**Kick-off: 3.5 inch freestyle FPV quadcopter**

Pilots who fly tricks through video goggles want a small quadcopter that survives crashes and can be mended in the field. We will sell it built and wired, without propellers, at about 800 a year. The works cost should stay near €330, bought electronics included.

**Goals**
- Flying mass 300 g with pack and propellers; supply 16.8 V when full.
- Full thrust at least three times its weight.
- No more than 260 x 210 mm in plan with the largest propellers turning.
- 120 N up or down at any motor mount leaves nothing bent. So does 100 N on the pack after a landing upside down.
- A bent arm can be changed in the field without unsoldering or removing electronics.
- The flight camera tilts from level to at least 35 degrees. A flat wall must not touch its lens.
- It can carry a 30 g action camera on one M3 screw. With or without it, the balance stays within 5 mm of the middle of the four rotors.
- It flies in dry weather, over dust and cut grass.

**What it must take**
- Propellers up to 91.4 mm across, with 6 mm hubs on M3 threads.
- Four-cell 850 mAh packs, 72 x 30 x 22 mm, with an XT60 plug.
- Circuit boards on the 20 mm square (M3) and the 25.5 mm square (M2).
- A video transmitter, 30 x 30 x 6 mm, on either square in M2, with two antennas.
- A flight camera 20 mm wide, held by an M2 screw at each side; 19 mm cameras too.
- A 2.4 GHz receiver with an 89 mm T-shaped dipole.

**Our shop**

We machine and mould small parts. We cannot cut carbon laminate, and two people do all the assembly by hand.

**Design reasoning**

Positions are in mm from the centre screw, with the nose toward +y. Heights are above the ground.

## What the crashes and the propellers ask

- **Arm:** 120 N at a motor, up or down, is the hardest load on the frame.
- **Deck:** 100 N comes down through the pack.
- **Thrust:** at about 340 g, three times the weight is 10 N, or 2.5 N a motor. The ideal power for that through a 3.5 inch disc is 32 W. I allow 64 W at the shaft. At an assumed 30,000 rpm this is 0.020 N m.

## Design decisions

**1. A wide X, so that the discs miss the body.** The motors stand at (±68.8, ±48.2), 168 mm apart on the diagonal. Discs of 91.4 mm pass 5 mm apart along each side and leave 46.2 mm between left and right. The body is 34 mm wide at its nose bumper and fits between them. A square X with the same 5 mm gap would be narrower, but its discs would cut through the nose and the rear posts, because the propellers sit at 21 mm, below the deck at 33 mm.

**2. Four separate arms of one shape.** A one-piece floor with arms has fewer screws, but one bent arm scraps it all. Each arm here is flat and alike on both faces, so two of them are simply turned over. One part number serves four corners, which helps the cost and the pilot's spares bag.

**3. 7075-T6, 4 mm thick, for the arms.** The weakest section is at the clamp screw, 58.8 mm from the motor. The arm is 10.7 mm wide there, less a 3.2 mm hole.
- Taking the full lever, 120 x 58.8 / (7.5 x 4² / 6) = 353 MPa, against a yield of about 480 MPa.
- At 3 mm the same sum gives 627 MPa, which fails.
- 6061-T6 yields near 275 MPa and fails too.

Beyond yield the arm bends rather than snaps.

**4. A split floor.** The front plate lies under the arm roots and runs to the nose. The rear plate lies over them and runs to the tail. Both are 2 mm 7075-T6. Two full-length plates would add about 18 g, less their windows.

**5. One screw an arm, and a key.** Each root is clamped by one M3 screw into a press nut. It also bears on a lobe of a central key and on its neighbour, so it cannot swing about the screw. With that screw out, the arm slides out along its length. The hard key is only 1.5 mm thick and lies on a soft pad that the centre screw squeezes by 0.2 mm. A full-height key could hold the plates off the arms if it came out thick.

**6. Motors: bought stators, own rotors and bases.** Winding by hand would break the cost aim, so the 1604.5 stators (3650 rpm/V) come wound.
- The torque constant is 2.6 mN m/A, so 13 A gives 0.034 N m in bursts against the 0.020 needed.
- 7 A gives 0.018 N m steadily. Hovering takes about a third of 0.020.
- Drive is direct, on two shielded 3 x 7 x 3 bearings.
- The shaft stands 10.2 mm above the propeller seat, for a 6 mm hub and a lock nut.

**7. Boards in the middle, pack on top.** The speed controller and the flight controller ride on silicone grommets on four M3 x 22 screws, whose tips end 2 mm under the deck. The arms cover the heads, so both board patterns are countersunk from below. The price is that changing a stack screw means taking the floor apart.

**8. A pack that slides.** The action camera sits at y 48.7, which adds 30 x 48.7 = 1,461 g mm. Moving the 102.7 g pack and plug 13 mm aft takes back 1,335 g mm. The rest shifts the balance by about 0.3 mm. The battery leads therefore rise at y -47, just behind the pack's rearmost place.

**9. A nylon nose.** The cage holds the camera, the receiver and the dipole. An aluminium cage would screen the receiver, and nylon does not. The lens rim swings out to y 72.1. The cage's cheeks reach 72.5 and its bumper 77.8, so a flat wall meets those first. Soft inserts clamp the camera by friction, with stops at 0 and 40 degrees.

**10. Antennas clear of metal and blades.** The two video antennas stand in a V at the tail. The dipole lies beside the cage, inboard of the propeller disc and below it, and its wire clears a 91.4 mm propeller by 3.2 mm. A keyed fork stops it from turning into the blades.

## Power and signal runs

- Three phase wires run along each arm under cloth tape, over the rear plate's edge to the speed controller.
- Two 14 AWG leads rise through a soft liner in the deck. Its window, 8.8 x 16.6 mm, passes the XT60 plug.
- Four motors draw 28 A steadily and 52 A in bursts, against the plug's 30 A and 60 A.
- The camera cable runs back over the stack to the transmitter, whose heat goes through thermal tape into the rear plate.

## Making

- **Plates, arms, key:** milled from 7075-T6 sheet and anodised. All are flat, with corners a small cutter can follow.
- **Standoffs, motor bases, bells, flux rings, shafts:** turned. Bases and bells are then milled; shafts are hardened and ground.
- **Cage:** moulded in PA6 with 0.6 degrees of draft and slides for the side openings. Eight brass inserts are melted in.
- **Soft pieces:** moulded in TPU. There are seven a craft, or 5,600 a year, too many to print one by one.
- **Battery pad:** die cut from 2 mm rubber, which holds the pack 0.35 mm clear of the front screw heads. At 3 mm it would weigh 1.7 g more.
- **Boards:** FR4, populated and reflowed.
- **Bought:** stators, magnets, bearings, camera, transmitter, receiver, antennas, pack, plug, straps, grommets and fasteners.

## Assembly and field repair

1. Build each rotor and balance it with putty under its spokes, then finish the motors.
2. Press the nuts into the rear plate; fit the stack screws and the video transmitter.
3. Lay pad, key and arms on the front plate and cover them with the rear plate. Tighten the arm screws, then the centre screw.
4. Fit standoffs and motors.
5. Solder capacitor and battery leads to the speed controller on the bench. Seat it, solder the phase wires and tape the arms. Add the flight controller.
6. Slide on the antenna holder and fit its antennas.
7. Fill the cage and screw it down.
8. Close the deck, then add pack and straps. The plug goes on last.

To change an arm, cut its tape, take out four M2 motor screws and one M3 screw, and slide it out. The motor stays on its wires.

## Check against the brief

| Target | Verdict |
|---|---|
| 300 g flying | **Missed.** Estimated at 325 g before leads and propellers, still to be weighed. Carbon laminate would save about 37 g, but we cannot cut it. Before release the arms and the three plates must therefore be bought in ready cut, which gives about 338 - 37 = 301 g, and the last 1 g has to be sought in the cage. The transmitter's M2 screws will then need nuts, since laminate is too weak for their threads, and strength, the transmitter's cooling and the price must be worked out again. The model still has the arms and the three plates in 7075-T6 and lacks these nuts. |
| 16.8 V supply | Met: 4 cells x 4.2 V = 16.8 V; the capacitor takes 25 V, the transmitter 26 V |
| Thrust three times weight | To be tested; 0.034 N m available against about 0.020 |
| 260 x 210 mm | Met: 229 x 188 mm, antennas included |
| 120 N at a motor mount | Arm at 353 MPa or less; the whole joint is to be tested |
| 100 N on the pack | Top plate near 224 MPa with the pack slid aft and the load at its middle (39.8 N x 50 mm on 8.9 mm³), below yield; the cage's posts are to be tested |
| Arm change in the field | Met: tape and five screws, nothing unsoldered |
| Tilt to 35 degrees, lens guarded | Met: 0 to 40 degrees; the friction hold is to be tested |
| 30 g camera, balance within 5 mm | One M3 insert on the cage takes its screw. Camera adds about 0.3 mm; the bare craft is estimated within 1 mm, to be tested |
| Propellers, pack, boards, cameras, transmitter, receiver | Met for 91.4 mm discs (5 mm apart), a 6 mm hub and 4 mm nut on 10.2 mm of shaft, the 72 x 30 x 22 mm pack, both hole squares for boards and transmitter, the 89 mm dipole and 20 mm cameras. A 19 mm camera leaves 0.2 mm a side for its screws to draw in; that hold is to be tested. |
| Dust and grass | To be tested; the bearing shields are the only seals |
| €330 | Not costed; a full parts and labour sum is due before release. The single arm shape, flat plates, bought stators and moulded soft pieces serve it. |

Known weak spots:
- The pack has no fuse, and the plug is the main switch. This stays open: either a fuse that carries 52 A bursts is added, or the buyer agrees to go without, and has yet to answer.
- The plug has less than 2 A in hand at steady load, once the electronics are added to the motors. Its heating at that load must be measured, and the speed controller's current limit lowered if it runs hot.
- On the rear plate the countersinks of the two board patterns run into each other, leaving 1.2 mm between the holes. The strength of these screw seats has still to be worked out; if it falls short, the plate must be thicker.

design.py (build123d, millimetres) builds the pieces and their assembly, and ends with product, the parts list, where each made piece names the folder of its shop programs. Part 1 of 2:

FILE: design.py
"""3.5 inch freestyle quadcopter: split floor, keyed arms, nylon camera cage, four outrunners.

The nose points to +y."""

from functools import cache
from math import asin, atan2, cos, degrees, hypot, radians, sin, tan

from build123d import *


# ---------------------------------------------------------------- layout
DIAGONAL, DIAGONAL_ANGLE, ARM_ANGLE = 168, 35, 34
MOTOR_X, MOTOR_Y = DIAGONAL / 2 * cos(radians(DIAGONAL_ANGLE)), DIAGONAL / 2 * sin(radians(DIAGONAL_ANGLE))
CORNERS = {"front right": (1, 1), "front left": (-1, 1), "rear left": (-1, -1), "rear right": (1, -1)}
PLATE_T, ARM_T, DECK = 2, 4, 22
Z_FRONT = 3  # the craft rests on its five M3 cap heads
Z_ARM = Z_FRONT + PLATE_T
Z_REAR = Z_ARM + ARM_T
Z_FLOOR = Z_REAR + PLATE_T
Z_TOP = Z_FLOOR + DECK
M3_CLEAR, M2_CLEAR, PRESS_NUT_HOLE, INSERT_D = 3.2, 2.2, 4.2, 4
M3_SINK, M2_SINK = 6.7, 4.5  # ISO 10642 heads
GRIP = 0.15  # radial interference of the soft sleeves, sockets and plugs


def pair(x, y):
    return [(x, y), (-x, y)]


def four(x, y, middle=0):
    return [(i * x, middle + j * y) for i, j in CORNERS.values()]


def polar(r, angle):
    return r * cos(radians(angle)), r * sin(radians(angle))


def both(half):
    """A whole outline from the circles of its right half."""
    return half + [(-x, y, r) for x, y, r in reversed(half) if x]


def flipped(circles, i=1, j=1, middle=0):
    """An outline mirrored in x (i = -1) or y (j = -1), and shifted along y."""
    return [(i * x, middle + j * y, r) for x, y, r in circles][:: i * j]


def grown(circles, by):
    return [(x, y, r + by) for x, y, r in circles]


def tangents(circles):
    """Start, end and heading of the straight from each circle to the next."""
    runs = []
    for (x0, y0, r0), (x1, y1, r1) in zip(circles, circles[1:] + circles[:1]):
        a = atan2(y1 - y0, x1 - x0) + asin((r0 - r1) / hypot(x1 - x0, y1 - y0))
        runs.append(((x0 + r0 * sin(a), y0 - r0 * cos(a)), (x1 + r1 * sin(a), y1 - r1 * cos(a)), (cos(a), sin(a))))
    return runs


def outline(circles, plane=Plane.XY):
    """The face inside a belt that runs anticlockwise round circles (x, y, r); r < 0 is a hollow."""
    runs, edges = tangents(circles), []
    for (start, end, heading), following in zip(runs, runs[1:] + runs[:1]):
        edges += [Edge.make_line(start, end), Edge.make_tangent_arc(end, heading, following[0])]
    return plane * Face(Wire(edges))


def level(z):
    return Plane.XY.offset(z)


def along_arm(u, v=0):
    """Where a point of the front right arm lies: u outward from the motor, v across."""
    c, s = polar(1, ARM_ANGLE)
    return MOTOR_X + u * c - v * s, MOTOR_Y + u * s + v * c


def on_arm(x, y, r):
    """A circle of the frame, in the front right arm's own coordinates."""
    c, s = polar(1, ARM_ANGLE)
    return (x - MOTOR_X) * c + (y - MOTOR_Y) * s, (y - MOTOR_Y) * c - (x - MOTOR_X) * s, r


# ---------------------------------------------------------------- plates, arms and key
ARM_SCREW_U, EAR_R = -58.8, 4.8
EAR_X, EAR_Y = along_arm(ARM_SCREW_U)
FRAME_SCREWS = four(EAR_X, EAR_Y) + [(0, 0)]
STANDOFF_X, STANDOFF_Y, STANDOFF_D, STANDOFF_THREAD = 12.5, -60.2, 5, 7
POST_X, POST_Y = 12, 24.8
NOSE_SCREWS = pair(11, 70.3) + [(0, 72.3)]
CAGE_SCREWS = pair(POST_X, POST_Y) + NOSE_SCREWS
SMALL_SQUARE, LARGE_SQUARE, VIDEO_Y = 20, 25.5, -38.4  # the standard 20 and 25.5 mm board patterns
STACK_SCREWS = four(SMALL_SQUARE / 2, SMALL_SQUARE / 2)
WIDE_STACK_SCREWS = four(LARGE_SQUARE / 2, LARGE_SQUARE / 2)  # for boards on M2; the arms cover both patterns, so both are countersunk
VIDEO_SCREWS = four(LARGE_SQUARE / 2, LARGE_SQUARE / 2, VIDEO_Y)
STRAP_BOSS_Y = (-48, -16, 4)

NOSE = [(10.8, 70, 5), (0, 38.6, 38)]
FRONT_PLATE = both([(0, -50.5, -35), (EAR_X, -EAR_Y, EAR_R), (38.3, 0, -19), (EAR_X, EAR_Y, EAR_R), (37.8, 36, -22), *NOSE])
KEY_WINDOWS = [flipped(both([(0, 8.6, 1.8), (0.8, 9.3, 1.8)]), j=j) for j in (1, -1)]
FRONT_WINDOWS = [
    both([(0, 58.8, 3), (2.1, 63.3, 3.2)]),
    both([(3.4, 20, 3), (0, 25.6, 2.2)]),
    *[flipped([(7.5, 39.7, 2.3), (6.2, 51.4, 2.4), (4.9, 50, 2), (6, 40.4, 2)], i) for i in (1, -1)],
    *[flipped([(9.1, 0, 2), (11.2, -2, 2), (11.2, 2, 2)], i) for i in (1, -1)],
    *KEY_WINDOWS,
]
FRONT_HOLES = {M3_CLEAR: FRAME_SCREWS + CAGE_SCREWS}

REAR_PLATE = both([(0, -62.3, -2.4), (6.8, -60.7, 4), (STANDOFF_X, STANDOFF_Y, 3.9), (36.4, -35.5, -20),
                   (EAR_X, -EAR_Y, EAR_R), (40.8, 0, -20), (EAR_X, EAR_Y, EAR_R), (0, 60, -42)])
REAR_WINDOWS = [
    *[flipped(both([(0, 7.6, 2), (2.4, 13.7, 2.4)]), 1, j, VIDEO_Y) for j in (1, -1)],
    *[flipped([(5.5, 0, 1.5), (7.8, -3.3, 2), (9, -3, 2), (9, 3, 2), (7.8, 3.3, 2)], i, 1, VIDEO_Y) for i in (1, -1)],
    *KEY_WINDOWS,
]
REAR_HOLES = {
    M2_CLEAR: four(SMALL_SQUARE / 2, SMALL_SQUARE / 2, VIDEO_Y) + WIDE_STACK_SCREWS,
    M3_CLEAR: pair(STANDOFF_X, STANDOFF_Y) + STACK_SCREWS,
    PRESS_NUT_HOLE: FRAME_SCREWS,
}
REAR_THREADS = {2: VIDEO_SCREWS}  # the video transmitter's screws come from above and end inside the plate

WAIST, TONGUE_HALF, TONGUE_END = 15, 8, 37  # the tongue lies on the cage and carries the battery's nose
TOP_PLATE = both([(0, -162.7, -100), (STANDOFF_X + 0.2, STANDOFF_Y + 0.3, 3.5), (6.2, -44, 10), (WAIST + 20, -31, -20),
                  (WAIST + 4, 21, -4), (POST_X, POST_Y, 3.7), (TONGUE_HALF + 4, 33, -3), (TONGUE_HALF - 2, TONGUE_END - 3, 3)])
TOP_SCREWS = pair(STANDOFF_X, STANDOFF_Y) + pair(POST_X, POST_Y)
CHEVRONS, CHEVRON_Y, CHEVRON_PITCH, CHEVRON_RAKE, CHEVRON_R = 8, -44.6, 8.6, 1.3, 1.9
CHEVRON = [(6.3, CHEVRON_RAKE, CHEVRON_R), (10, -CHEVRON_RAKE, CHEVRON_R)]
FRONT_CHEVRONS = [flipped(CHEVRON, i, 1, CHEVRON_Y + k * CHEVRON_PITCH) for k in range(2, CHEVRONS) for i in (1, -1)]
# The first two chevrons on the right are one window, which passes the XT60 plug and takes the lead holder
WINDOW_X, WINDOW_Y, WINDOW_W, WINDOW_L, WINDOW_R = 8.4, -41.6, 8.8, 16.6, 1.5
TOP_WINDOWS = [
    [(WINDOW_X + x, y, WINDOW_R) for x, y in four(WINDOW_W / 2 - WINDOW_R, WINDOW_L / 2 - WINDOW_R, WINDOW_Y)],
    *[flipped(CHEVRON, -1, 1, CHEVRON_Y + k * CHEVRON_PITCH) for k in range(2)],
    *[[(0, rear + 6.5, 2), (0, front - 6.5, 2)] for rear, front in zip(STRAP_BOSS_Y, (*STRAP_BOSS_Y[1:], TONGUE_END))],
    both([(1.4, -57, 1.8), (1.4, -53.6, 1.8)]),
]
TOP_HOLES = {M2_CLEAR: [(0, y) for y in STRAP_BOSS_Y], M3_CLEAR: TOP_SCREWS}

# Each root is pushed home against a lobe of the key before its screw is tightened, and slides out along its arm
KEY_HALF, KEY_END, KEY_PLAY, KEY_T, ROOT_R = 5.7, 15.8, 0.1, 1.5, 1.3
KEY_PAD_T, KEY_PAD_PLAY, KEY_PAD_SQUEEZE = ARM_T - KEY_T, 0.2, 0.2
LOBE_X, LOBE_Y, LOBE_R, LOBE_SPAN = 4.9, 5.6, 2.2, 2.9
ROOT_X = KEY_HALF + KEY_PLAY + ROOT_R
KEY_SIDE = [c for y in (-LOBE_Y, LOBE_Y) for c in ((ROOT_X, y - LOBE_SPAN, -ROOT_R - KEY_PLAY), (LOBE_X, y, LOBE_R), (ROOT_X, y + LOBE_SPAN, -ROOT_R - KEY_PLAY))]
KEY = both([(KEY_HALF - 2, 2 - KEY_END, 2), *KEY_SIDE, (KEY_HALF - 2, KEY_END - 2, 2)])
KEY_HOLES = {M3_CLEAR: [(0, 0)]}

MOTOR_PCD, MOTOR_RELIEF = 12, 4.3  # four M2 on a 12 mm circle
MOTOR_SCREWS = [polar(MOTOR_PCD / 2, 45 + 90 * k) for k in range(4)]
SHANK_U, SHANK_HALF, SHANK_R, NECK_HALF = -50, 5.4, 325, 3.3
ARM_SIDE = [(10.3, 4.2, -1.6), (7.7, 7.2, 2.2), (0, 10.5, -4), (*MOTOR_SCREWS[1], 3.1), (-12.3, NECK_HALF + 6, -6), (SHANK_U, SHANK_HALF - SHANK_R, SHANK_R)]
ARM_ROOT = [(ROOT_X, 10.7, ROOT_R), (ROOT_X, LOBE_Y + LOBE_SPAN, ROOT_R), (LOBE_X, LOBE_Y, -LOBE_R - KEY_PLAY), (ROOT_X, LOBE_Y - LOBE_SPAN, ROOT_R),
            (ROOT_X, ROOT_R + KEY_PLAY / 2, ROOT_R), (11.5, ROOT_R + KEY_PLAY / 2, ROOT_R)]
ARM = [(10.5, 0, 2.3), *ARM_SIDE, *[on_arm(*c) for c in ARM_ROOT], (-57, -27.4, -22), *flipped(ARM_SIDE, j=-1)]
ARM_HOLES = {M2_CLEAR: MOTOR_SCREWS, M3_CLEAR: [(ARM_SCREW_U, 0)], MOTOR_RELIEF: [(0, 0)]}
TAPE_U, TAPE_T, PHASE_D = (-52.3, -44, -35, -26, -18, -11.5), 0.45, 1.1
WIRE_LIFT = 1.8  # the phase wires rise under the tape's end to clear the rear plate

# ---------------------------------------------------------------- motor 1604.5, heights over the arm
FOOT_T, FOOT_LOBE_R, FOOT_HOLLOW_R, FOOT_HOLLOW_AT = 2.6, 2, 3, 8.2
FOOT = [c for k in range(4) for c in ((*polar(FOOT_HOLLOW_AT, 90 * k), -FOOT_HOLLOW_R), (*MOTOR_SCREWS[k], FOOT_LOBE_R))]
TUBE_D, TUBE_TOP, SHOULDER_D, TUBE_WAIST = 8.4, 9.4, 9.4, 6  # bearing tube
BEARING_D, BEARING_W, SHAFT_D = 7, 3, 3  # bearing 683
BEARING_PRESS, JOURNAL_PLAY = 0.01, 0.01  # its outer ring is pressed in; the ground journal slides in its inner ring, so that the bell comes off by hand
SEAT_D, JOURNAL_D = BEARING_D - BEARING_PRESS, SHAFT_D - JOURNAL_PLAY
BEARING_Z = (1, 5.3)
STATOR_D, STATOR_H, STATOR_Z, TEETH, POLES = 16, 4.5, 4.9, 12, 14
TOOTH_W = 1.5  # silicon steel in laminations of 0.2, with ten turns a tooth in delta
GLUE_LINE, LEAD_IN = 0.02, 0.2
BELL_D, BELL_Z, BELL_EDGE_R, BELL_EDGE_Z = 21, 4, 2.2, 10
BELL_TOP = BELL_EDGE_Z + BELL_EDGE_R  # the propeller's seat: 10.2 of shaft stands over it, for a hub of 6 and an M3 lock nut
HUB_D, HUB_Z, HUB_BORE, BELL_ROOF, SPOKES = 9.2, 10, 3.5, 11.1, 6  # hub, spokes and their windows
BELL_WINDOW = [(6.1, 0, 1.3), (6.9, -1.4, 1.3), (6.9, 1.4, 1.3)]
RING_D, RING_BORE, RING_TOP = 20, 18.2, 9.4
MAGNET_T, MAGNET_H, MAGNET_ARC, MAGNET_PLAY = 0.8, 5.5, 20, 0.03
COMB_BORE, COMB_CORNER = 17.2, 0.75  # a comb in the bell spaces the magnets, and they stop on the floors of its pockets
POCKET_CORNERS = [polar(r, MAGNET_ARC / 2 - degrees(asin((COMB_CORNER - MAGNET_PLAY) / r))) for r in (7.7, 9.1)]
MAGNET_POCKET = [(x, -y, COMB_CORNER) for x, y in POCKET_CORNERS] + [(x, y, COMB_CORNER) for x, y in reversed(POCKET_CORNERS)]
# The bell screw seats on the shaft's end, and only a squeezed O-ring over the upper bearing loads the balls
SHIM_D, SHIM_T, O_RING_CORD, O_RING_ROOM = 4.2, 0.2, 1, 0.8
SHIM_Z = BEARING_Z[1] + BEARING_W
COLLAR_D, COLLAR_Z = 5.6, SHIM_Z + SHIM_T + O_RING_ROOM  # the collar takes the pull of the propeller nut
SHAFT_TOP, SHAFT_PRESS, SHAFT_TAP = 22.4, 0.025, 5
SEAT_TOP = BELL_TOP - 0.25
THREAD_START = BELL_TOP + 0.8  # M3 for the propeller nut

# ---------------------------------------------------------------- camera cage, heights over the front plate
CAGE_H, CAGE_HALF, CAGE_WALL, CAGE_DRAFT, CAGE_REAR = Z_TOP - Z_ARM, 15.8, 2.2, 0.6, 21.2
CAGE_INSIDE, CAGE_FILLET = CAGE_HALF - CAGE_WALL, 0.6
CAGE_PLAN = both([(CAGE_HALF - 3.5, CAGE_REAR + 3.5, 3.5), *NOSE])
CAGE_ROOM = both([(6, 16, 2.3), (11.6, 25.4, -3.3), (CAGE_INSIDE - 1.1, 29.9, 1.1), (CAGE_INSIDE - 1.5, 65, 1.5), (0, 30, 38.4)])
BUMPER_T, BUMPER_H, LIP_H, LIP_FROM, LIP_PLAY, BAR_H = 1.2, 3, 1.7, 68, 0.15, 4
BUMPER = both([(13, 63, 2), *grown(NOSE, BUMPER_T)])
ROOF_END = 55.5  # the lens meets the roof here at full tilt
GUARD_Y, GUARD_Z, GUARD_R = 66.5, 24, 6  # the cheeks' front corners stand ahead of the lens at every tilt
CAGE_PROFILE = [(15, -5, 1), (82, -5, 1), (82, 3.5, 1), (79, 10.5, -6), (GUARD_Y, GUARD_Z, GUARD_R), (ROOF_END + 0.5, CAGE_H + 8, -8), (15, CAGE_H - 1, 1)]
STOP_X, STOP_Y, STOP_W, STOP_L = 5, 45, 1.3, 3  # two ribs under the roof stop the camera when it is level
# Seat of the action camera mount, ahead of the battery: one M3 insert, and a rim that keys the mount's foot
MOUNT_Y, MOUNT_D, MOUNT_H, MOUNT_W, MOUNT_L, MOUNT_RIM = 48.7, 7.2, 3, 18, 12.6, 1.3
POST_INSERT_L, SHORT_INSERT_L = 6, 4
PIVOT_Y, PIVOT_Z, CAMERA_TILT, MOST_TILT = 52, 15, 10, 40
SWING_R, SWING_W = 11.3, 21  # a hollow in the roof, round the pivot, lets the camera's upper front edge swing through
SEAT = [(PIVOT_Y - 2, PIVOT_Z, 3.5), (PIVOT_Y + 2, PIVOT_Z, 3.5)]
DIPOLE_X, DIPOLE_Y, DIPOLE_Z, DIPOLE_L = -21.4, 31.6, 12.9, 89  # it passes inside and under the disc of a 3.6 inch propeller, 3 clear
DIPOLE_STEM_D, DIPOLE_STEM_L, DIPOLE_BOSS_D = 3, 10, 3.4
DIPOLE_SEAT, DIPOLE_FORK = [(0, -1.8, 2.4), (0, 1.8, 2.4)], [(x, y, 1.5) for x, y in four(1.9, 1.9)]
CHEEK_WINDOWS = [
    [(36, 5.5, 1.8), (52, 5, 1.5), (41.5, 11.5, 1.8)],
    [(41.5, 18.5, 1.8), (47, 22.5, 1.3), (35.5, 22.5, 1.3)],
    [(60, 6.8, 1.8), (66, 6.8, 1.8), (65.5, 22, 2)],
]
CAMERA_W, CAMERA_BACK, CAMERA_FRONT, LENS_D, LENS_END = 20, -8, 5, 14.4, 19  # 20 mm camera; the screws draw the inserts in onto a 19 mm one
INSERT_SQUEEZE = 0.3  # of each soft insert, between camera and cheek and in its seat
CAMERA_SCREW_SEAT, WASHER_D, WASHER_T = 3, 5, 0.5  # DIN 137 wave washer

# ---------------------------------------------------------------- tail
SLEEVE_D, SLEEVE_TAPER, HOLDER_H = 7.3, 0.3, 11
ANTENNA_Y, ANTENNA_Z, ANTENNA_LEAN, ANTENNA_SPREAD = -69.2, 21.7, 20, 25.5  # where the two antennas' axes cross
SOCKET_D, SOCKET_END, STEM_D, STEM_START = 5.9, 13.7, 3.4, 5
SOCKET_BORE, SOCKET_DEPTH, SOCKET_MOUTH = 2.8, 11, 3.9  # a U.FL plug passes
CAP_START, CAP_SEAM, CAP_END, CAP_D = 44.3, 48.6, 59.2, 13.8
WING_LOW = [(0.6, -71.1, 1.6), (11.6, -66.8, -3), (STANDOFF_X, STANDOFF_Y, SLEEVE_D / 2 - 0.1), (6.8, -60.2, -2)]
WING_HIGH = [(5.2, -72.5, 2.4), (13, -68.7, -5), (STANDOFF_X, STANDOFF_Y, (SLEEVE_D - SLEEVE_TAPER) / 2 - 0.1), (6, -60.4, -3)]
VALLEY_R = {2.5: 2, 12.4: 12}  # radius of the blend between the sockets, by height
SADDLE_Z, SADDLE_R = 13.6, 4

# ---------------------------------------------------------------- electrics and battery
BOARD_T, BOARD_HOLE, GROMMET_D, GROMMET_FLANGE = 1.6, 4, 5.4, 2
NUT_FLATS, NUT_H = 5.5, 2.4  # a nut locks each stack screw to the floor, since the arms cover its head
GROMMET_H = BOARD_T + 2 * GROMMET_FLANGE
Z_ESC = Z_FLOOR + NUT_H + GROMMET_FLANGE
Z_FC = Z_ESC + GROMMET_H
ESC_W, ESC_L, FC_W, BOARD_CORNER = 34, 40.6, 30, 2
TAB_HALF, TAB_REAR, TAB_FRONT = 7, -22.6, 26.3  # the rear tab takes the battery leads, the front one the capacitor
ESC_EDGE = both([(TAB_HALF - 1.2, TAB_REAR + 1.2, 1.2), (TAB_HALF + 1, -ESC_L / 2 - 1, -1),
                 *[(ESC_W / 2 - BOARD_CORNER, j * (ESC_L / 2 - BOARD_CORNER), BOARD_CORNER) for j in (-1, 1)],
                 (TAB_HALF + 1, ESC_L / 2 + 1, -1), (TAB_HALF - BOARD_CORNER, TAB_FRONT - BOARD_CORNER, BOARD_CORNER)])
FC_EDGE = [(x, y, BOARD_CORNER) for x, y in four(FC_W / 2 - BOARD_CORNER, FC_W / 2 - BOARD_CORNER)]
PHASE_X, PHASE_Y, PHASE_HOLE = (14.9, 11.7, 8.5), 18.5, 1
SUPPLY_X, SUPPLY_Y, SUPPLY_HOLE, SUPPLY_D = 3.8, -19.8, 2.6, 3.5  # 14 AWG silicone wire
CAPACITOR_D, CAPACITOR_L, CAPACITOR_X, CAPACITOR_Y = 8, 12, -2.8, 22
CAPACITOR_PITCH, CAPACITOR_LEG, CAPACITOR_HOLE = 3.5, 0.6, 0.8
CAPACITOR_PADS = [(CAPACITOR_X + x, y) for x, y in pair(CAPACITOR_PITCH / 2, CAPACITOR_Y)]
SOCKET_Z = BOARD_T + 1.5  # middle of a JST SH socket
RADIO_X = 2.8  # the receiver's socket stands aside, so that its plug clears the capacitor
VIDEO_W, VIDEO_H, VIDEO_PAD_T, FOAM_T = 30, 6, 0.3, 1
VIDEO_SOCKET, CAMERA_SOCKET = (-4, -4), (-11.5, -3)
Z_VIDEO = Z_FLOOR + VIDEO_PAD_T
RECEIVER_W, RECEIVER_H, RECEIVER_Y = 10, 3, 33
Z_RECEIVER = Z_TOP - CAGE_WALL - FOAM_T
LEAD_Y = -47  # the leads come up here, so that the pack can slide 13 aft to balance an action camera
LEAD_FLANGE, LEAD_WALL = 1, 1.4
PAD_T, PAD_HALF, PAD_REAR, PAD_NOTCH = 2, 13.5, -46, WINDOW_Y + WINDOW_L / 2 + 0.5
PAD = [(2 - PAD_HALF, PAD_REAR + 2, 2), (1.5, PAD_REAR + 2, 2), (4.5, PAD_NOTCH - 1, -1), (PAD_HALF - 2, PAD_NOTCH + 2, 2),
       *both([(PAD_HALF - 2, 19.2, 2), (TONGUE_HALF + 3, 24.2, -3), (TONGUE_HALF - 3, TONGUE_END - 4, 3)])]
PAD_SLOT = [(0, -28, 4), (0, 26, 4)]
BATTERY_L, BATTERY_W, BATTERY_H, BATTERY_Y = 72, 30, 22, 4
Z_BATTERY = Z_TOP + PLATE_T + PAD_T
STRAP_W, STRAP_T, STRAP_SPAN = 10, 0.8, 23
STRAP_Y = (BATTERY_Y - STRAP_SPAN / 2, BATTERY_Y + STRAP_SPAN / 2)
STRAP_HOLDER_H, STRAP_BOSS_D, STRAP_PILOT = 4, 7.4, 1.7
PLUG_W, PLUG_H, PLUG_L, PLUG_PITCH, SOCKET_L = 15.6, 8.2, 16, 7.2, 12  # XT60
PLUG_Y = STRAP_Y[1] - STRAP_W / 2 - 0.5  # the halves part behind the front strap, which holds only the pack's half

UP, DOWN = (Align.CENTER, Align.CENTER, Align.MIN), (Align.CENTER, Align.CENTER, Align.MAX)


def section(points):
    """A half section (r, z), to be revolved about z."""
    return Plane.XZ * Face(Wire.make_polygon(points))


def plate(edge, thickness, windows, holes, sunk=()):
    """A flat part with windows and holes; sunk: (face, places, hole, head) for countersinks."""
    with BuildPart() as part:
        extrude(outline(edge), thickness, dir=(0, 0, 1))
        for window in windows:
            extrude(outline(window), thickness, dir=(0, 0, 1), mode=Mode.SUBTRACT)
        for d, places in holes.items():
            with Locations(*places):
                Hole(d / 2)
        for face, places, hole, head in sunk:
            with Locations(face), Locations(*places):
                CounterSinkHole(hole / 2, head / 2, counter_sink_angle=90)
    return part.part


# ================================================================ frame
def make_front_plate():
    return plate(FRONT_PLATE, PLATE_T, FRONT_WINDOWS, FRONT_HOLES)


def make_rear_plate():
    underside = Plane.XY.rotated((0, 180, 0))
    return plate(REAR_PLATE, PLATE_T, REAR_WINDOWS, REAR_HOLES | REAR_THREADS, [(underside, STACK_SCREWS, M3_CLEAR, M3_SINK), (underside, WIDE_STACK_SCREWS, M2_CLEAR, M2_SINK)])


def make_top_plate():
    return plate(TOP_PLATE, PLATE_T, TOP_WINDOWS + FRONT_CHEVRONS, TOP_HOLES, [(level(PLATE_T), TOP_HOLES[M2_CLEAR], M2_CLEAR, M2_SINK)])


def make_arm():
    """One shape serves all four corners; two of the arms are turned over."""
    return plate(ARM, ARM_T, [], ARM_HOLES)


def make_centre_key():
    return plate(KEY, KEY_T, KEY_WINDOWS, KEY_HOLES)


def make_key_pad():
    """Stands back from the key's edge, so that only the key locates the arms; the centre screw squeezes it."""
    return plate(grown(KEY, -KEY_PAD_PLAY), KEY_PAD_T + KEY_PAD_SQUEEZE, KEY_WINDOWS, {M3_CLEAR + 2 * KEY_PAD_PLAY: [(0, 0)]})


def make_battery_pad():
    """Runs on between the two front screws, and keeps the pack off their heads."""
    return plate(PAD, PAD_T, [PAD_SLOT], {})


def make_standoff():
    with BuildPart() as part:
        Cylinder(STANDOFF_D / 2, DECK, align=UP)
        chamfer(part.edges().filter_by(GeomType.CIRCLE), LEAD_IN)
        Hole(1.25)
        for z, align in ((0, UP), (DECK, DOWN)):
            with Locations((0, 0, z)):
                Cylinder(1.5, STANDOFF_THREAD, align=align, mode=Mode.SUBTRACT)
    return part.part


# ================================================================ camera cage
def drafted(circles, z0, z1, way=-1):
    """A prism that narrows (way = -1) or widens toward z1 by the cage's draft."""
    return Solid.make_loft([outline(circles, level(z0)).outer_wire(),
                            outline(grown(circles, way * abs(z1 - z0) * tan(radians(CAGE_DRAFT))), level(z1)).outer_wire()], ruled=True)


def post_hole(mouth, way):
    """Room for an insert, and a tapered core beyond it that keeps the post's wall even."""
    deep = (CAGE_H - CAGE_WALL) / 2
    steps = [(0, 0), (INSERT_D / 2, 0), (INSERT_D / 2, POST_INSERT_L), (1.75, POST_INSERT_L + 0.5), (1.6, deep), (0, deep)]
    return section([(r, mouth + way * z) for r, z in steps])


@cache
def cage_skin():
    """The cage's outside, with the hollows that open upward."""
    with BuildPart() as part:
        add(drafted(CAGE_PLAN, 0, GUARD_Z + GUARD_R + 1))
        extrude(outline(CAGE_PROFILE, Plane.YZ.offset(-2 * CAGE_HALF)), 4 * CAGE_HALF, dir=(1, 0, 0), mode=Mode.INTERSECT)
        add(drafted(both([(CAGE_INSIDE - 0.9, 65, 1), (CAGE_INSIDE - 0.9, 90, 1)]), BAR_H, GUARD_Z + GUARD_R + 1, 1), mode=Mode.SUBTRACT)
        with BuildPart():
            extrude(outline(BUMPER), BUMPER_H, dir=(0, 0, 1))
            fillet(faces().sort_by(Axis.Z)[-1].edges(), BUMPER_T - 0.2)
        with BuildPart(mode=Mode.PRIVATE) as hole:
            revolve(post_hole(CAGE_H, -1), Axis.Z)
        with Locations(*pair(POST_X, POST_Y)):
            add(hole.part, mode=Mode.SUBTRACT)
        with BuildSketch(level(CAGE_H)):
            with Locations((0, MOUNT_Y)):
                RectangleRounded(MOUNT_W, MOUNT_L, 2.5)
                RectangleRounded(MOUNT_W - 2 * MOUNT_RIM, MOUNT_L - 2 * MOUNT_RIM, 2.5 - MOUNT_RIM, mode=Mode.SUBTRACT)
                Circle(MOUNT_D / 2)
        extrude(amount=MOUNT_H, taper=1)
        with Locations((0, MOUNT_Y, CAGE_H + MOUNT_H)):
            CounterBoreHole(M3_CLEAR / 2, INSERT_D / 2, SHORT_INSERT_L, MOUNT_H + CAGE_WALL)
    return part.part


@cache
def cage_room():
    """The room between the cheeks, under the roof."""
    with BuildPart() as part:
        add(drafted(CAGE_ROOM, 0, GUARD_Z + GUARD_R + 2))
        with Locations((0, 0, CAGE_H - CAGE_WALL)):
            Box(4 * CAGE_HALF, 2 * ROOF_END, CAGE_H, align=UP, mode=Mode.SUBTRACT)
        fillet([e for e in part.edges() if abs(e.center().Z - CAGE_H + CAGE_WALL) < 0.01 and e.center().Y < ROOF_END - 1], CAGE_FILLET)
        with Locations(Plane.YZ), Locations((PIVOT_Y, PIVOT_Z)):
            Cylinder(SWING_R, SWING_W)
        with Locations((0, 0, PIVOT_Z + CAMERA_W / 2)), Locations(*pair(STOP_X, STOP_Y)):
            Box(STOP_W, STOP_L, CAGE_WALL, align=UP, mode=Mode.SUBTRACT)
    return part.part


@cache
def cheek_windows():
    """Insert seats, dipole seats and lightening windows in both cheeks."""
    inside = Plane.YZ.offset(CAGE_INSIDE - 2)
    with BuildPart() as part:
        for window in [SEAT, [(DIPOLE_Y + y, DIPOLE_Z + z, r) for y, z, r in DIPOLE_SEAT], *CHEEK_WINDOWS]:
            extrude(outline(window, inside), 10, dir=(1, 0, 0))
        mirror(about=Plane.YZ)
    return part.part


def make_camera_cage():
    with BuildPart() as part:
        add(cage_skin())
        with BuildPart():  # the bumper's lip covers the nose of the front plate
            extrude(outline(BUMPER), LIP_H, dir=(0, 0, -1))
            extrude(outline(grown(FRONT_PLATE, LIP_PLAY)), LIP_H, dir=(0, 0, -1), mode=Mode.SUBTRACT)
            split(bisect_by=Plane.XZ.offset(-LIP_FROM), keep=Keep.BOTTOM)
        add(cage_room(), mode=Mode.SUBTRACT)
        add(cheek_windows(), mode=Mode.SUBTRACT)
        with BuildPart(mode=Mode.PRIVATE) as hole:
            revolve(post_hole(0, 1), Axis.Z)
        with Locations(*pair(POST_X, POST_Y)):
            add(hole.part, mode=Mode.SUBTRACT)
        with Locations(*NOSE_SCREWS):
            Cylinder(INSERT_D / 2, BAR_H, align=UP, mode=Mode.SUBTRACT)
    return part.part


def cheek_face(z):
    """Half the width between the cheeks at that height."""
    return CAGE_INSIDE - z * tan(radians(CAGE_DRAFT))


def cheek_outside(z):
    return CAGE_HALF - z * tan(radians(CAGE_DRAFT))


# ================================================================ inserts and holders
def make_camera_insert():
    """Presses on the camera's side with its face at z = 0; its oval plug keys it in the cheek."""
    oval, face = [(y - PIVOT_Y, 0, r) for y, _, r in SEAT], CAMERA_W / 2 - INSERT_SQUEEZE
    with BuildPart() as part:
        extrude(outline(grown(oval, 1.2)), cheek_face(PIVOT_Z) - face, dir=(0, 0, 1), taper=1)
        extrude(outline(grown(oval, INSERT_SQUEEZE)), CAGE_HALF - face, dir=(0, 0, 1), taper=1)
        chamfer(part.faces().sort_by(Axis.Z)[-1].edges(), 0.3)
        with Locations((0, 0, CAGE_HALF - face)):
            CounterBoreHole(M2_CLEAR / 2, WASHER_D / 2 + 0.1, CAGE_HALF - CAMERA_W / 2 - CAMERA_SCREW_SEAT)
    return part.part


def make_dipole_holder():
    """An oval plug keys it in the cheek, whose outside is z = 0; a fork cradles the dipole's T, and the bore grips its stem"""
    wall, reach = cheek_outside(DIPOLE_Z) - cheek_face(DIPOLE_Z), -DIPOLE_X - cheek_outside(DIPOLE_Z)
    with BuildPart() as part:
        extrude(outline(grown(DIPOLE_SEAT, 1.2)), 1, dir=(0, 0, 1))
        loft([outline(DIPOLE_FORK), outline(grown(DIPOLE_FORK, -0.25), level(reach + 2))], ruled=True)
        split(bisect_by=Plane((0, 0, reach + 0.8), z_dir=(0, 1, 4)), keep=Keep.BOTTOM)  # the upper prong is the shorter, away from the propeller
        extrude(outline(grown(DIPOLE_SEAT, GRIP)), wall, dir=(0, 0, -1))
        loft([outline([(x, 1.3 * y, r + GRIP) for x, y, r in DIPOLE_SEAT], level(-wall)), outline(grown(DIPOLE_SEAT, -GRIP), level(-wall - 1))], ruled=True)  # lip behind the cheek
        with BuildSketch(Plane.YZ):
            with Locations((0, reach + 2)):
                SlotCenterToCenter(4, DIPOLE_BOSS_D, rotation=90)
        extrude(amount=4, both=True, mode=Mode.SUBTRACT)
        Hole(DIPOLE_STEM_D / 2 - GRIP)
    return part.part


def antenna_place(side):
    return Pos(0, ANTENNA_Y, ANTENNA_Z) * Rot(ANTENNA_LEAN, 0, 0) * Rot(0, side * ANTENNA_SPREAD, 0)


def socket_place(side):
    return Pos(0, 0, HOLDER_H - Z_TOP) * antenna_place(side)


@cache
def holder_hollows():
    """The sleeves' bores and the way out for the coaxial leads, all open below."""
    with BuildPart() as part:
        with Locations(*pair(STANDOFF_X, STANDOFF_Y)):
            Cylinder(STANDOFF_D / 2 - GRIP, HOLDER_H, align=UP)
            Cone(STANDOFF_D / 2 + 0.25, STANDOFF_D / 2 - 0.35, 0.6, align=UP)
        extrude(outline(both([(0.9, ANTENNA_Y - 1.2, 1.2), (1.6, ANTENNA_Y + 4, 1.2)])), 3.4, dir=(0, 0, 1), taper=2)
    return part.part


def valley(z, r):
    """A section of the web: a hollow of radius r runs into both sockets, in front and behind."""
    x, buried = z * tan(radians(ANTENNA_SPREAD)), SOCKET_D / 2 - 0.1
    y = ((buried + r + 0.005) ** 2 - x**2) ** 0.5
    return outline([(0, -y, -r), (x, 0, buried), (0, y, -r), (-x, 0, buried)], level(z))


@cache
def holder_blank():
    """Two closed sleeves, stretched over the standoffs, are joined by swept wings to a V of sockets; z = 0 is its underside."""
    with BuildPart() as part:
        with Locations(*pair(STANDOFF_X, STANDOFF_Y)):
            Cone(SLEEVE_D / 2, (SLEEVE_D - SLEEVE_TAPER) / 2, HOLDER_H, align=UP, rotation=(0, 0, 90))
        with BuildPart(mode=Mode.PRIVATE) as wing:
            loft([outline(WING_LOW), outline(WING_HIGH, level(HOLDER_H))], ruled=True)
        add(wing.part)
        add(wing.part.mirror(Plane.YZ))
        with BuildPart(mode=Mode.PRIVATE) as web:
            loft([valley(z, r) for z, r in VALLEY_R.items()], ruled=True)
            with Locations((0, 0, SADDLE_Z)):
                Cylinder(SADDLE_R, 2 * SOCKET_D, rotation=(90, 0, 0), mode=Mode.SUBTRACT)
        add(socket_place(0) * web.part)
        for side in (1, -1):
            with Locations(socket_place(side)), Locations((0, 0, -2)):
                Cylinder(SOCKET_D / 2, SOCKET_END + 3, align=UP, rotation=(0, 0, 90))
            with Locations(socket_place(side)), Locations((0, 0, SOCKET_END)):
                Cylinder(SOCKET_D / 2 + 0.3, 3, align=UP, mode=Mode.SUBTRACT)
        split(bisect_by=Plane.XY)
        add(holder_hollows(), mode=Mode.SUBTRACT)
    return part.part


def make_antenna_holder():
    """Each stem is pushed in as far as a shoulder, and its socket is stretched over it."""
    with BuildPart() as part:
        add(holder_blank())
        with Locations(socket_place(1), socket_place(-1)), Locations((0, 0, SOCKET_END)):
            Hole(SOCKET_BORE / 2, SOCKET_DEPTH)
            CounterSinkHole(STEM_D / 2 - GRIP, SOCKET_MOUTH / 2, SOCKET_END - STEM_START, 90)
    return part.part


def make_strap_holder():
    """A bar under the top plate that keeps each strap in its bay."""
    r, neck = STRAP_BOSS_D / 2, 2
    side = [c for y in STRAP_BOSS_Y for c in ((neck + 12, y - 7.5, -12), (0, y, r), (neck + 12, y + 7.5, -12))][1:-1]
    with BuildPart() as part:
        extrude(outline(side + flipped(side[1:-1], i=-1)), STRAP_HOLDER_H - 1.4, dir=(0, 0, 1))
        with Locations(*TOP_HOLES[M2_CLEAR]):
            Cylinder(r - 0.3, STRAP_HOLDER_H, align=UP)
            Hole(STRAP_PILOT / 2)
    return part.part


def make_lead_holder():
    """Lines the top plate's window and grips both battery leads. It stays on the leads, and pushes out downward to let the plug through"""
    eye = SUPPLY_D / 2 - GRIP
    with BuildPart() as part:
        with BuildSketch():
            RectangleRounded(WINDOW_W + 2 * GRIP, WINDOW_L + 2 * LEAD_WALL, WINDOW_R)
        extrude(amount=LEAD_FLANGE)
        with BuildSketch(level(LEAD_FLANGE)):
            RectangleRounded(WINDOW_W + 2 * GRIP, WINDOW_L + 2 * GRIP, WINDOW_R + GRIP)
        extrude(amount=PLATE_T + 0.8)
        chamfer(part.faces().sort_by(Axis.Z)[-1].edges(), 0.3)
        with BuildSketch():
            with Locations((0, LEAD_Y - WINDOW_Y)):
                SlotCenterToCenter(SUPPLY_D, 2 * eye)
            with Locations((0, WINDOW_L / 2 - LEAD_WALL)):
                RectangleRounded(WINDOW_W - 2 * LEAD_WALL, 9, 1, align=(Align.CENTER, Align.MAX))
        extrude(amount=2 * PLATE_T, mode=Mode.SUBTRACT)
    return part.part


# ================================================================ motor
def make_motor_base():
    bore, tube, low, high = SEAT_D / 2, TUBE_D / 2 - GLUE_LINE, BEARING_Z[0] + BEARING_W, BEARING_Z[1]
    with BuildPart() as part:
        extrude(outline(FOOT), FOOT_T, dir=(0, 0, 1))
        revolve(section([(0, 0), (SHOULDER_D / 2, 0), (SHOULDER_D / 2, STATOR_Z), (tube, STATOR_Z), (tube, TUBE_TOP - LEAD_IN), (tube - LEAD_IN, TUBE_TOP), (0, TUBE_TOP)]), Axis.Z)
        revolve(section([(0, 0), (bore + LEAD_IN, 0), (bore, LEAD_IN), (bore, low), (TUBE_WAIST / 2, low), (TUBE_WAIST / 2, high), (bore, high),
                         (bore, TUBE_TOP - LEAD_IN), (bore + LEAD_IN, TUBE_TOP), (0, TUBE_TOP)]), Axis.Z, mode=Mode.SUBTRACT)
        with Locations(*MOTOR_SCREWS):
            Hole(1)
    return part.part


def make_bell():
    """The finished rotor is balanced to G6.3 with epoxy putty under the spokes"""
    seat, hub, comb = RING_D / 2 + GLUE_LINE, HUB_BORE / 2, COMB_BORE / 2
    with BuildPart() as part:
        revolve(section([(hub, BELL_TOP), (hub, HUB_Z + LEAD_IN), (hub + LEAD_IN, HUB_Z), (HUB_D / 2, HUB_Z), (HUB_D / 2, BELL_ROOF), (comb, BELL_ROOF),
                         (comb, RING_TOP), (seat, RING_TOP), (seat, BELL_Z), (BELL_D / 2, BELL_Z), (BELL_D / 2, BELL_TOP)]), Axis.Z)
        fillet(part.faces().sort_by(Axis.Z)[-1].outer_wire().edges(), BELL_EDGE_R)
        for k in range(SPOKES):
            extrude(outline(BELL_WINDOW).rotate(Axis.Z, 360 * k / SPOKES), BELL_TOP, dir=(0, 0, 1), mode=Mode.SUBTRACT)
        for k in range(POLES):
            extrude(outline(MAGNET_POCKET).rotate(Axis.Z, 360 * k / POLES), HUB_Z, dir=(0, 0, 1), mode=Mode.SUBTRACT)
    return part.part


def make_flux_ring():
    with BuildPart() as part:
        revolve(section([(RING_BORE / 2, BELL_Z), (RING_D / 2, BELL_Z), (RING_D / 2, RING_TOP - LEAD_IN), (RING_D / 2 - LEAD_IN, RING_TOP), (RING_BORE / 2, RING_TOP)]), Axis.Z)
    return part.part


def make_motor_shaft():
    """Journal, collar, press seat and propeller thread; tapped M2 from below for the retaining screw."""
    journal, seat, foot, collar = JOURNAL_D / 2, (HUB_BORE + SHAFT_PRESS) / 2, BEARING_Z[0], COLLAR_Z
    with BuildPart() as part:
        revolve(section([(1, foot), (journal - 0.1, foot), (journal, foot + 0.1), (journal, collar), (COLLAR_D / 2, collar), (COLLAR_D / 2, HUB_Z), (seat, HUB_Z),
                         (seat, SEAT_TOP), (SHAFT_D / 2, BELL_TOP), (SHAFT_D / 2, SHAFT_TOP - 0.35), (SHAFT_D / 2 - 0.35, SHAFT_TOP), (0, SHAFT_TOP),
                         (0, foot + SHAFT_TAP + 1.5), (0.8, foot + SHAFT_TAP + 1), (0.8, foot + SHAFT_TAP), (1, foot + SHAFT_TAP)]), Axis.Z)
    return part.part


def make_stator_core():
    with BuildPart() as part:
        with BuildSketch(level(STATOR_Z)):
            Circle(STATOR_D / 2)
            Circle(STATOR_D / 2 - 0.5, mode=Mode.SUBTRACT)
            with PolarLocations(STATOR_D / 2, TEETH, 180 / TEETH):
                Rectangle(2, 1, mode=Mode.SUBTRACT)
            Circle(5)
            with PolarLocations(6.2, TEETH):
                Rectangle(3, TOOTH_W)
            Circle(TUBE_D / 2, mode=Mode.SUBTRACT)
        extrude(amount=STATOR_H)
    return part.part


def make_winding():
    with BuildPart(mode=Mode.PRIVATE) as coil:
        for k, (half, over) in enumerate(((1.2, 0.9), (1.35, 1.15), (1.5, 1.2), (1.55, 1))):
            with BuildPart() as turn:
                with BuildSketch(Plane.YZ.offset(5.1 + 0.55 * k)):
                    with Locations((0, STATOR_Z + STATOR_H / 2)):
                        SlotOverall(STATOR_H + 2 * over, 2 * half, rotation=90)
                extrude(amount=0.55)
                chamfer(turn.edges().filter_by(Plane.YZ), 0.16)
        with Locations((6, 0, STATOR_Z)):
            Box(4, TOOTH_W, STATOR_H, align=UP, mode=Mode.SUBTRACT)
    with BuildPart() as part:
        with PolarLocations(0, TEETH):
            add(coil.part)
        with Locations((0, 0, STATOR_Z - 0.8)):
            Cylinder(5.6, 0.5, align=UP)
            Cylinder(4.9, 0.5, align=UP, mode=Mode.SUBTRACT)
    return part.part


def make_magnet():
    r, z = RING_BORE / 2 - GLUE_LINE, HUB_Z - MAGNET_H
    with BuildPart() as part:
        revolve(section([(r - MAGNET_T, z), (r, z), (r, z + MAGNET_H), (r - MAGNET_T, z + MAGNET_H)]), Axis.Z, MAGNET_ARC)
    return part.part


# ================================================================ standard parts
def ring(bore, d, h):
    with BuildPart() as part:
        Cylinder(d / 2, h, align=UP)
        Hole(bore / 2)
    return part.part


def make_o_ring():
    with BuildPart() as part:
        Torus((SHAFT_D + O_RING_CORD) / 2, O_RING_CORD / 2)
    return part.part


def screw(d, length, head, key, socket_depth):
    """head: its outline (r, z), from the shank up to the top face."""
    top = head[-1][1]
    with BuildPart() as part:
        revolve(section([(0, -length), (0.38 * d, -length), (d / 2, 0.12 * d - length), *head, (0, top)]), Axis.Z)
        with BuildSketch(level(top)):
            RegularPolygon(key / 2, 6, major_radius=False)
        extrude(amount=-socket_depth, mode=Mode.SUBTRACT)
    return part.part


def make_cap_screw(d, length):
    r, key = {2: (1.9, 1.5), 3: (2.75, 2.5)}[d]
    return screw(d, length, [(d / 2, 0), (r, 0), (r, 0.9 * d), (r - 0.08 * d, d)], key, 0.55 * d)


def make_countersunk_screw(d, length):
    r, key = {2: (M2_SINK / 2, 1.3), 3: (M3_SINK / 2, 2)}[d]
    return screw(d, length, [(d / 2, d / 2 - r), (r, 0)], key, 0.4 * d)


def make_button_screw():
    with BuildPart() as part:
        add(screw(3, 8, [(1.5, 0), (2.85, 0), (2.85, 1.65)], 2, 1))
        with BuildSketch(Plane.XZ):
            with BuildLine():
                RadiusArc((1.25, 1.65), (2.85, 0.25), 3.4)
                Polyline((2.85, 0.25), (3, 0.25), (3, 1.65), (1.25, 1.65))
            make_face()
        revolve(axis=Axis.Z, mode=Mode.SUBTRACT)
    return part.part


def make_press_nut():
    with BuildPart() as part:
        Cylinder(3.15, 1.5, align=UP)
        Cylinder(PRESS_NUT_HOLE / 2, 0.9, align=DOWN)
        Hole(1.5)
    return part.part


def make_insert(length):
    with BuildPart() as part:
        Cylinder(INSERT_D / 2, length, align=DOWN)
        Hole(1.5)
    return part.part


def make_nut():
    with BuildPart() as part:
        with BuildSketch():
            RegularPolygon(NUT_FLATS / 2, 6, major_radius=False)
        extrude(amount=NUT_H)
        Hole(1.5)
    return part.part


def make_lock_nut():
    with BuildPart() as part:
        add(make_nut())
        with Locations((0, 0, NUT_H)):
            Cone(2.6, 2.2, 1.6, align=UP)
        Hole(1.5)
    return part.part


def make_grommet():
    with BuildPart() as part:
        Cylinder(GROMMET_D / 2, GROMMET_H, align=UP)
        chamfer(part.edges().filter_by(GeomType.CIRCLE), 0.4)
        with Locations((0, 0, GROMMET_FLANGE)):
            add(ring(BOARD_HOLE, 2 * GROMMET_D, BOARD_T), mode=Mode.SUBTRACT)
        Hole(1.55)
    return part.part


# ================================================================ boards and bought units
def make_speed_controller():
    return plate(ESC_EDGE, BOARD_T, [], {BOARD_HOLE: STACK_SCREWS, PHASE_HOLE: [p for x in PHASE_X for p in four(x, PHASE_Y)],
                                         SUPPLY_HOLE: pair(SUPPLY_X, SUPPLY_Y), CAPACITOR_HOLE: CAPACITOR_PADS})

def make_flight_controller():
    return plate(FC_EDGE, BOARD_T, [], {BOARD_HOLE: STACK_SCREWS})


def make_capacitor():
    """Stands on the board, with its legs clipped under it."""
    with BuildPart() as part:
        Cylinder(CAPACITOR_D / 2, CAPACITOR_L, align=UP)
        fillet(part.edges().filter_by(GeomType.CIRCLE), 0.4)
        with Locations((0, 0, CAPACITOR_L)):
            Box(5.5, 0.3, 0.2, mode=Mode.SUBTRACT)
            Box(0.3, 5.5, 0.2, mode=Mode.SUBTRACT)
        with Locations(*pair(CAPACITOR_PITCH / 2, 0)):
            Cylinder(CAPACITOR_LEG / 2, BOARD_T + 1, align=DOWN)
    return part.part


def video_slab(thickness):
    with BuildPart() as part:
        with BuildSketch():
            RectangleRounded(VIDEO_W, VIDEO_W, 2.2)
        extrude(amount=thickness)
        with Locations(*four(LARGE_SQUARE / 2, LARGE_SQUARE / 2)):
            Hole(M2_CLEAR / 2)
    return part.part


def make_video_tape():
    """Leads the transmitter's heat into the floor."""
    return video_slab(VIDEO_PAD_T)


def make_video_transmitter():
    """A finned case with a plug for the controller, one for the camera and two U.FL sockets."""
    with BuildPart() as part:
        add(video_slab(VIDEO_H))
        with Locations((0, VIDEO_W / 2, VIDEO_H)), GridLocations(2, 1, 10, 1):
            Box(1, VIDEO_W, 1.2, align=DOWN, mode=Mode.SUBTRACT)
        with Locations((0, 0, VIDEO_H)):
            with Locations(VIDEO_SOCKET):
                Box(7, 4.5, 2.8, align=UP)
            with Locations(CAMERA_SOCKET):
                Box(6, 4, 2, align=UP)
            with Locations(*pair(6, -12.3)):
                Cylinder(1.2, 2, align=UP)
    return part.part


def make_receiver():
    """Its bare back lies at z = 0."""
    with BuildPart() as part:
        Box(RECEIVER_W, RECEIVER_W, 1, align=DOWN)
        with Locations((1.5, 1, 0)):
            Box(5, 5, RECEIVER_H - 1, align=DOWN)
        with Locations((-3, 3, 0)):
            Cylinder(1.2, RECEIVER_H, align=DOWN)
    return part.part


def make_receiver_tape():
    with BuildPart() as part:
        Box(RECEIVER_W, RECEIVER_W, FOAM_T, align=UP)
    return part.part


def make_camera_housing():
    """Looks along +y from its pivot; ribbed at the back, and tapped M2 at each side."""
    with BuildPart() as part:
        with BuildSketch(Plane.XZ.offset(-CAMERA_BACK)):
            RectangleRounded(CAMERA_W, CAMERA_W, 2.5)
        extrude(amount=CAMERA_BACK - CAMERA_FRONT)
        chamfer(part.edges().filter_by(Plane.XZ), 0.8)
        with Locations((0, CAMERA_BACK, 0)), Locations(*[(2.1 * k, 0, 0) for k in range(-3, 4)]):
            Box(0.9, 1.6, 14)
        with Locations((0, -5.5, 0)):
            Box(16, 3, 16, mode=Mode.SUBTRACT)
        with Locations(Plane.XZ.offset(4)):
            Cylinder(6, CAMERA_FRONT + 4, align=DOWN, mode=Mode.SUBTRACT)  # M12 lens mount
        for side in (1, -1):
            with Locations(Plane(origin=(side * CAMERA_W / 2, 0, 0), z_dir=(side, 0, 0))):
                Hole(1, 3)
    return part.part


def make_camera_sensor():
    with BuildPart() as part:
        with Locations((0, -6.5, 0)):
            Box(16, 1, 16)
        with Locations((0, -5.5, 0)):
            Box(8, 1, 6.5)
    return part.part


def make_camera_lens():
    r = LENS_D / 2
    with BuildPart() as part:
        with BuildSketch():
            with BuildLine():
                Polyline((0, LENS_END), (0, -3), (6, -3), (6, 11), (r, 12.5), (r, LENS_END - 0.6), (r - 0.6, LENS_END), (r - 1.4, LENS_END), (r - 1.8, LENS_END - 1.2))
                TangentArc((0, LENS_END), (r - 1.8, LENS_END - 1.2), tangent=(1, 0))
            make_face()
        revolve(axis=Axis.Y)
    return part.part


def make_antenna_stem():
    """Coaxial line in a soft jacket."""
    with BuildPart() as part:
        with Locations((0, 0, STEM_START)):
            Cylinder(STEM_D / 2, CAP_START - STEM_START, align=UP)
    return part.part


def make_antenna_cap():
    """Collar and a two-part cap with four grooves."""
    stem, r, top = STEM_D / 2, CAP_D / 2, CAP_D / 2 - 0.4
    with BuildPart() as part:
        revolve(section([(0, CAP_START), (stem, CAP_START), (stem, CAP_START - 2.7), (2.8, CAP_START - 2.7), (2.8, CAP_START), (r - 0.9, CAP_START),
                         (r, CAP_SEAM - 0.15), (r - 0.2, CAP_SEAM), (r, CAP_SEAM + 0.15), (top, CAP_END), (0, CAP_END)]), Axis.Z)
        for z, blend in ((CAP_END, 0.6), (CAP_START, 1.2), (CAP_START - 2.7, 0.5)):
            fillet(part.edges().filter_by(GeomType.CIRCLE).filter_by_position(Axis.Z, z - 0.01, z + 0.01).sort_by(SortBy.RADIUS)[-1], blend)
        with Locations((0, 0, CAP_END)), PolarLocations(r, 4, 45):
            Box(1.7, 1.1, 7.5, align=DOWN, mode=Mode.SUBTRACT)
    return part.part


def make_dipole():
    """Two wires with dipped tips along y, and a stem toward +x."""
    end = DIPOLE_L / 2
    with BuildPart() as part:
        with Locations(Plane.XZ):
            Cylinder(0.55, DIPOLE_L - 4)
            Cylinder(DIPOLE_BOSS_D / 2, 8)
            with Locations((0, 0, end - 5.5), (0, 0, 5.5 - end)):
                Cylinder(1.7, 11)
        fillet(part.edges().filter_by(GeomType.CIRCLE).filter_by(lambda e: e.radius > 1), 1.1)
        with Locations(Plane.YZ):
            Cylinder(DIPOLE_STEM_D / 2, DIPOLE_STEM_L, align=UP)
    return part.part


def arm_half_width(u):
    return max(SHANK_HALF - (u - SHANK_U) ** 2 / (2 * SHANK_R), NECK_HALF + 0.1)


def make_arm_tape():
    """Cloth tape round an arm and its three phase wires."""
    skins, tunnels = [], []
    for u in TAPE_U:
        w, plane, wires = arm_half_width(u), Plane.YZ.offset(u), ARM_T + 0.6 + WIRE_LIFT * (u == TAPE_U[0])
        hump = (PHASE_D + 0.05, wires, 0.62)
        skins.append(outline(both(grown([(w - 0.2, 0.3, 0.3), (w - 0.5, ARM_T + 0.3, 0.6), hump], TAPE_T)), plane))
        tunnels.append(outline(both([(w - 1.5, ARM_T - 1, 0.3), (w - 1.2, ARM_T - 0.3, 0.3), hump]), plane))
    with BuildPart() as part:
        loft(skins, ruled=True)
        loft(tunnels, ruled=True, mode=Mode.SUBTRACT)
        add(make_arm(), mode=Mode.SUBTRACT)
    return part.part


def make_battery():
    with BuildPart() as part:
        Box(BATTERY_W, BATTERY_L, BATTERY_H, align=UP)
        fillet(part.edges(), 2)
    return part.part


def plug_section(inset=0):
    """The XT60's outline, keyed by two bevelled corners."""
    with BuildSketch(Plane.XZ) as face:
        Rectangle(PLUG_W - 2 * inset, PLUG_H - 2 * inset)
        chamfer(face.vertices().group_by(Axis.X)[0], 2.4 - inset / 2)
        fillet(face.vertices(), 1 - inset / 2)
    return face.sketch


def make_battery_socket():
    """The battery's half of the pair; its nose points to -y."""
    with BuildPart() as part:
        extrude(plug_section(), -SOCKET_L)
        extrude(plug_section(0.9), 7.6)
        with Locations(Plane.XZ.offset(7.6)), Locations(*pair(PLUG_PITCH / 2, 0)):
            Hole(1.75, 7)
    return part.part


def make_battery_plug():
    with BuildPart() as part:
        extrude(plug_section(), PLUG_L)
        add(make_battery_socket(), mode=Mode.SUBTRACT)
        with Locations(*[(0, 2 - PLUG_L + 1.6 * k, PLUG_H / 2) for k in range(3)]):
            Box(9, 0.8, 0.8, mode=Mode.SUBTRACT)  # finger grip
    return part.part


def make_strap(over_socket):
    """A closed loop round top plate and battery, doubled behind its buckle; z = 0 is the plate's underside.

    The pack's socket lies on the front strap, and the strap's tail closes over it.
    """
    top = PLATE_T + PAD_T + BATTERY_H
    inside = both([(WAIST - 0.1, 0.1, 0.1), (BATTERY_W / 2 - 2, top - 2, 2)])
    tail = both([(BATTERY_W / 2 - 2, top - 2, 2), (PLUG_W / 2 - 1, top + STRAP_T + PLUG_H - 1, 1)])
    with BuildPart() as part:
        if over_socket:
            extrude(outline(grown(tail, STRAP_T - 0.1), Plane.XZ), STRAP_W / 2, both=True)
            extrude(outline(tail, Plane.XZ), STRAP_W, both=True, mode=Mode.SUBTRACT)
        extrude(outline(grown(inside, STRAP_T), Plane.XZ), STRAP_W / 2, both=True)
        with Locations((-WAIST - STRAP_T, 0, 11)):
            Box(2 * STRAP_T, STRAP_W, 14)
            with Locations((0, 0, 8)):
                Box(2 * STRAP_T, STRAP_W + 3, 4.5)
        extrude(outline(inside, Plane.XZ), STRAP_W, both=True, mode=Mode.SUBTRACT)
    return part.part


# ================================================================ places
def heading(i, j):
    return degrees(atan2(j * sin(radians(ARM_ANGLE)), i * cos(radians(ARM_ANGLE))))


MOTORS = [Pos(i * MOTOR_X, j * MOTOR_Y, Z_REAR) * Rot(0, 0, heading(i, j)) for i, j in CORNERS.values()]
ARMS = [m * (Pos(0, 0, -ARM_T) if i == j else Rot(180, 0, 0)) for m, (i, j) in zip(MOTORS, CORNERS.values())]
CAMERA = Pos(0, PIVOT_Y, Z_ARM + PIVOT_Z) * Rot(CAMERA_TILT, 0, 0)
Z_PLUG = Z_BATTERY + BATTERY_H + STRAP_T + PLUG_H / 2
FROM_BELOW = Rot(180, 0, 0)
DIPOLE_HOLDER = Plane((-cheek_outside(DIPOLE_Z), DIPOLE_Y, Z_ARM + DIPOLE_Z), x_dir=(0, -1, 0), z_dir=(-1, 0, 0)).location


def at_side(side, x):
    """On the camera's pivot, with z pointing out of that side."""
    return Pos(side * x, PIVOT_Y, Z_ARM + PIVOT_Z) * Rot(0, side * 90, 0) * Rot(0, 0, 90)


# ================================================================ wiring
def cable(d, finish, *points):
    """points: (place, direction), on the frame unless a body is named first."""
    return {"d": d, "finish": finish, "through": [[p[0] if len(p) == 3 else "frame", list(p[-2]), list(p[-1])] for p in points]}


def bend(start, ahead, toward, r, angle):
    """Points along an arc that leaves start heading ahead, and turns toward the other direction."""
    u, v = Vector(ahead), Vector(toward)
    return [(tuple(Vector(start) + r * (s * u + (1 - c) * v)), tuple(c * u + s * v)) for c, s in (polar(1, a) for a in range(0, angle + 1, 45))]


def phase_wire(i, j, k):
    """Wire k of a motor: out between two feet of its base, along the arm, over the press nut to its pad."""
    v, (c, s), top = (1 - k) * (PHASE_D + 0.05), polar(1, ARM_ANGLE), Z_ESC + BOARD_T
    way = [((*along_arm(-6.2, v), Z_REAR + 3.4), (-c, -s, -1.1)), ((*along_arm(TAPE_U[-1] - 0.5, v), Z_REAR + 0.6), (-c, -s, 0)),
           ((*along_arm(TAPE_U[1], v), Z_REAR + 0.6), (-c, -s, 0)), ((*along_arm(TAPE_U[0], v), Z_REAR + 0.6 + WIRE_LIFT), (-c, -s, 0.5)),
           ((18.8, 16.2 - 1.2 * k, top + 0.2), (-1, 0.15, 0.55))]
    way += [((PHASE_X[k] + 3.6, 17 - k, top + 1.9), (-1, 0.15 * k, 0))] * (k > 0)
    way += [((PHASE_X[k], PHASE_Y, top + 0.6), (-1, 1.2, -0.7))]
    return cable(PHASE_D, "black rubber", *[((i * p[0], j * p[1], p[2]), (i * d[0], j * d[1], d[2])) for p, d in way])
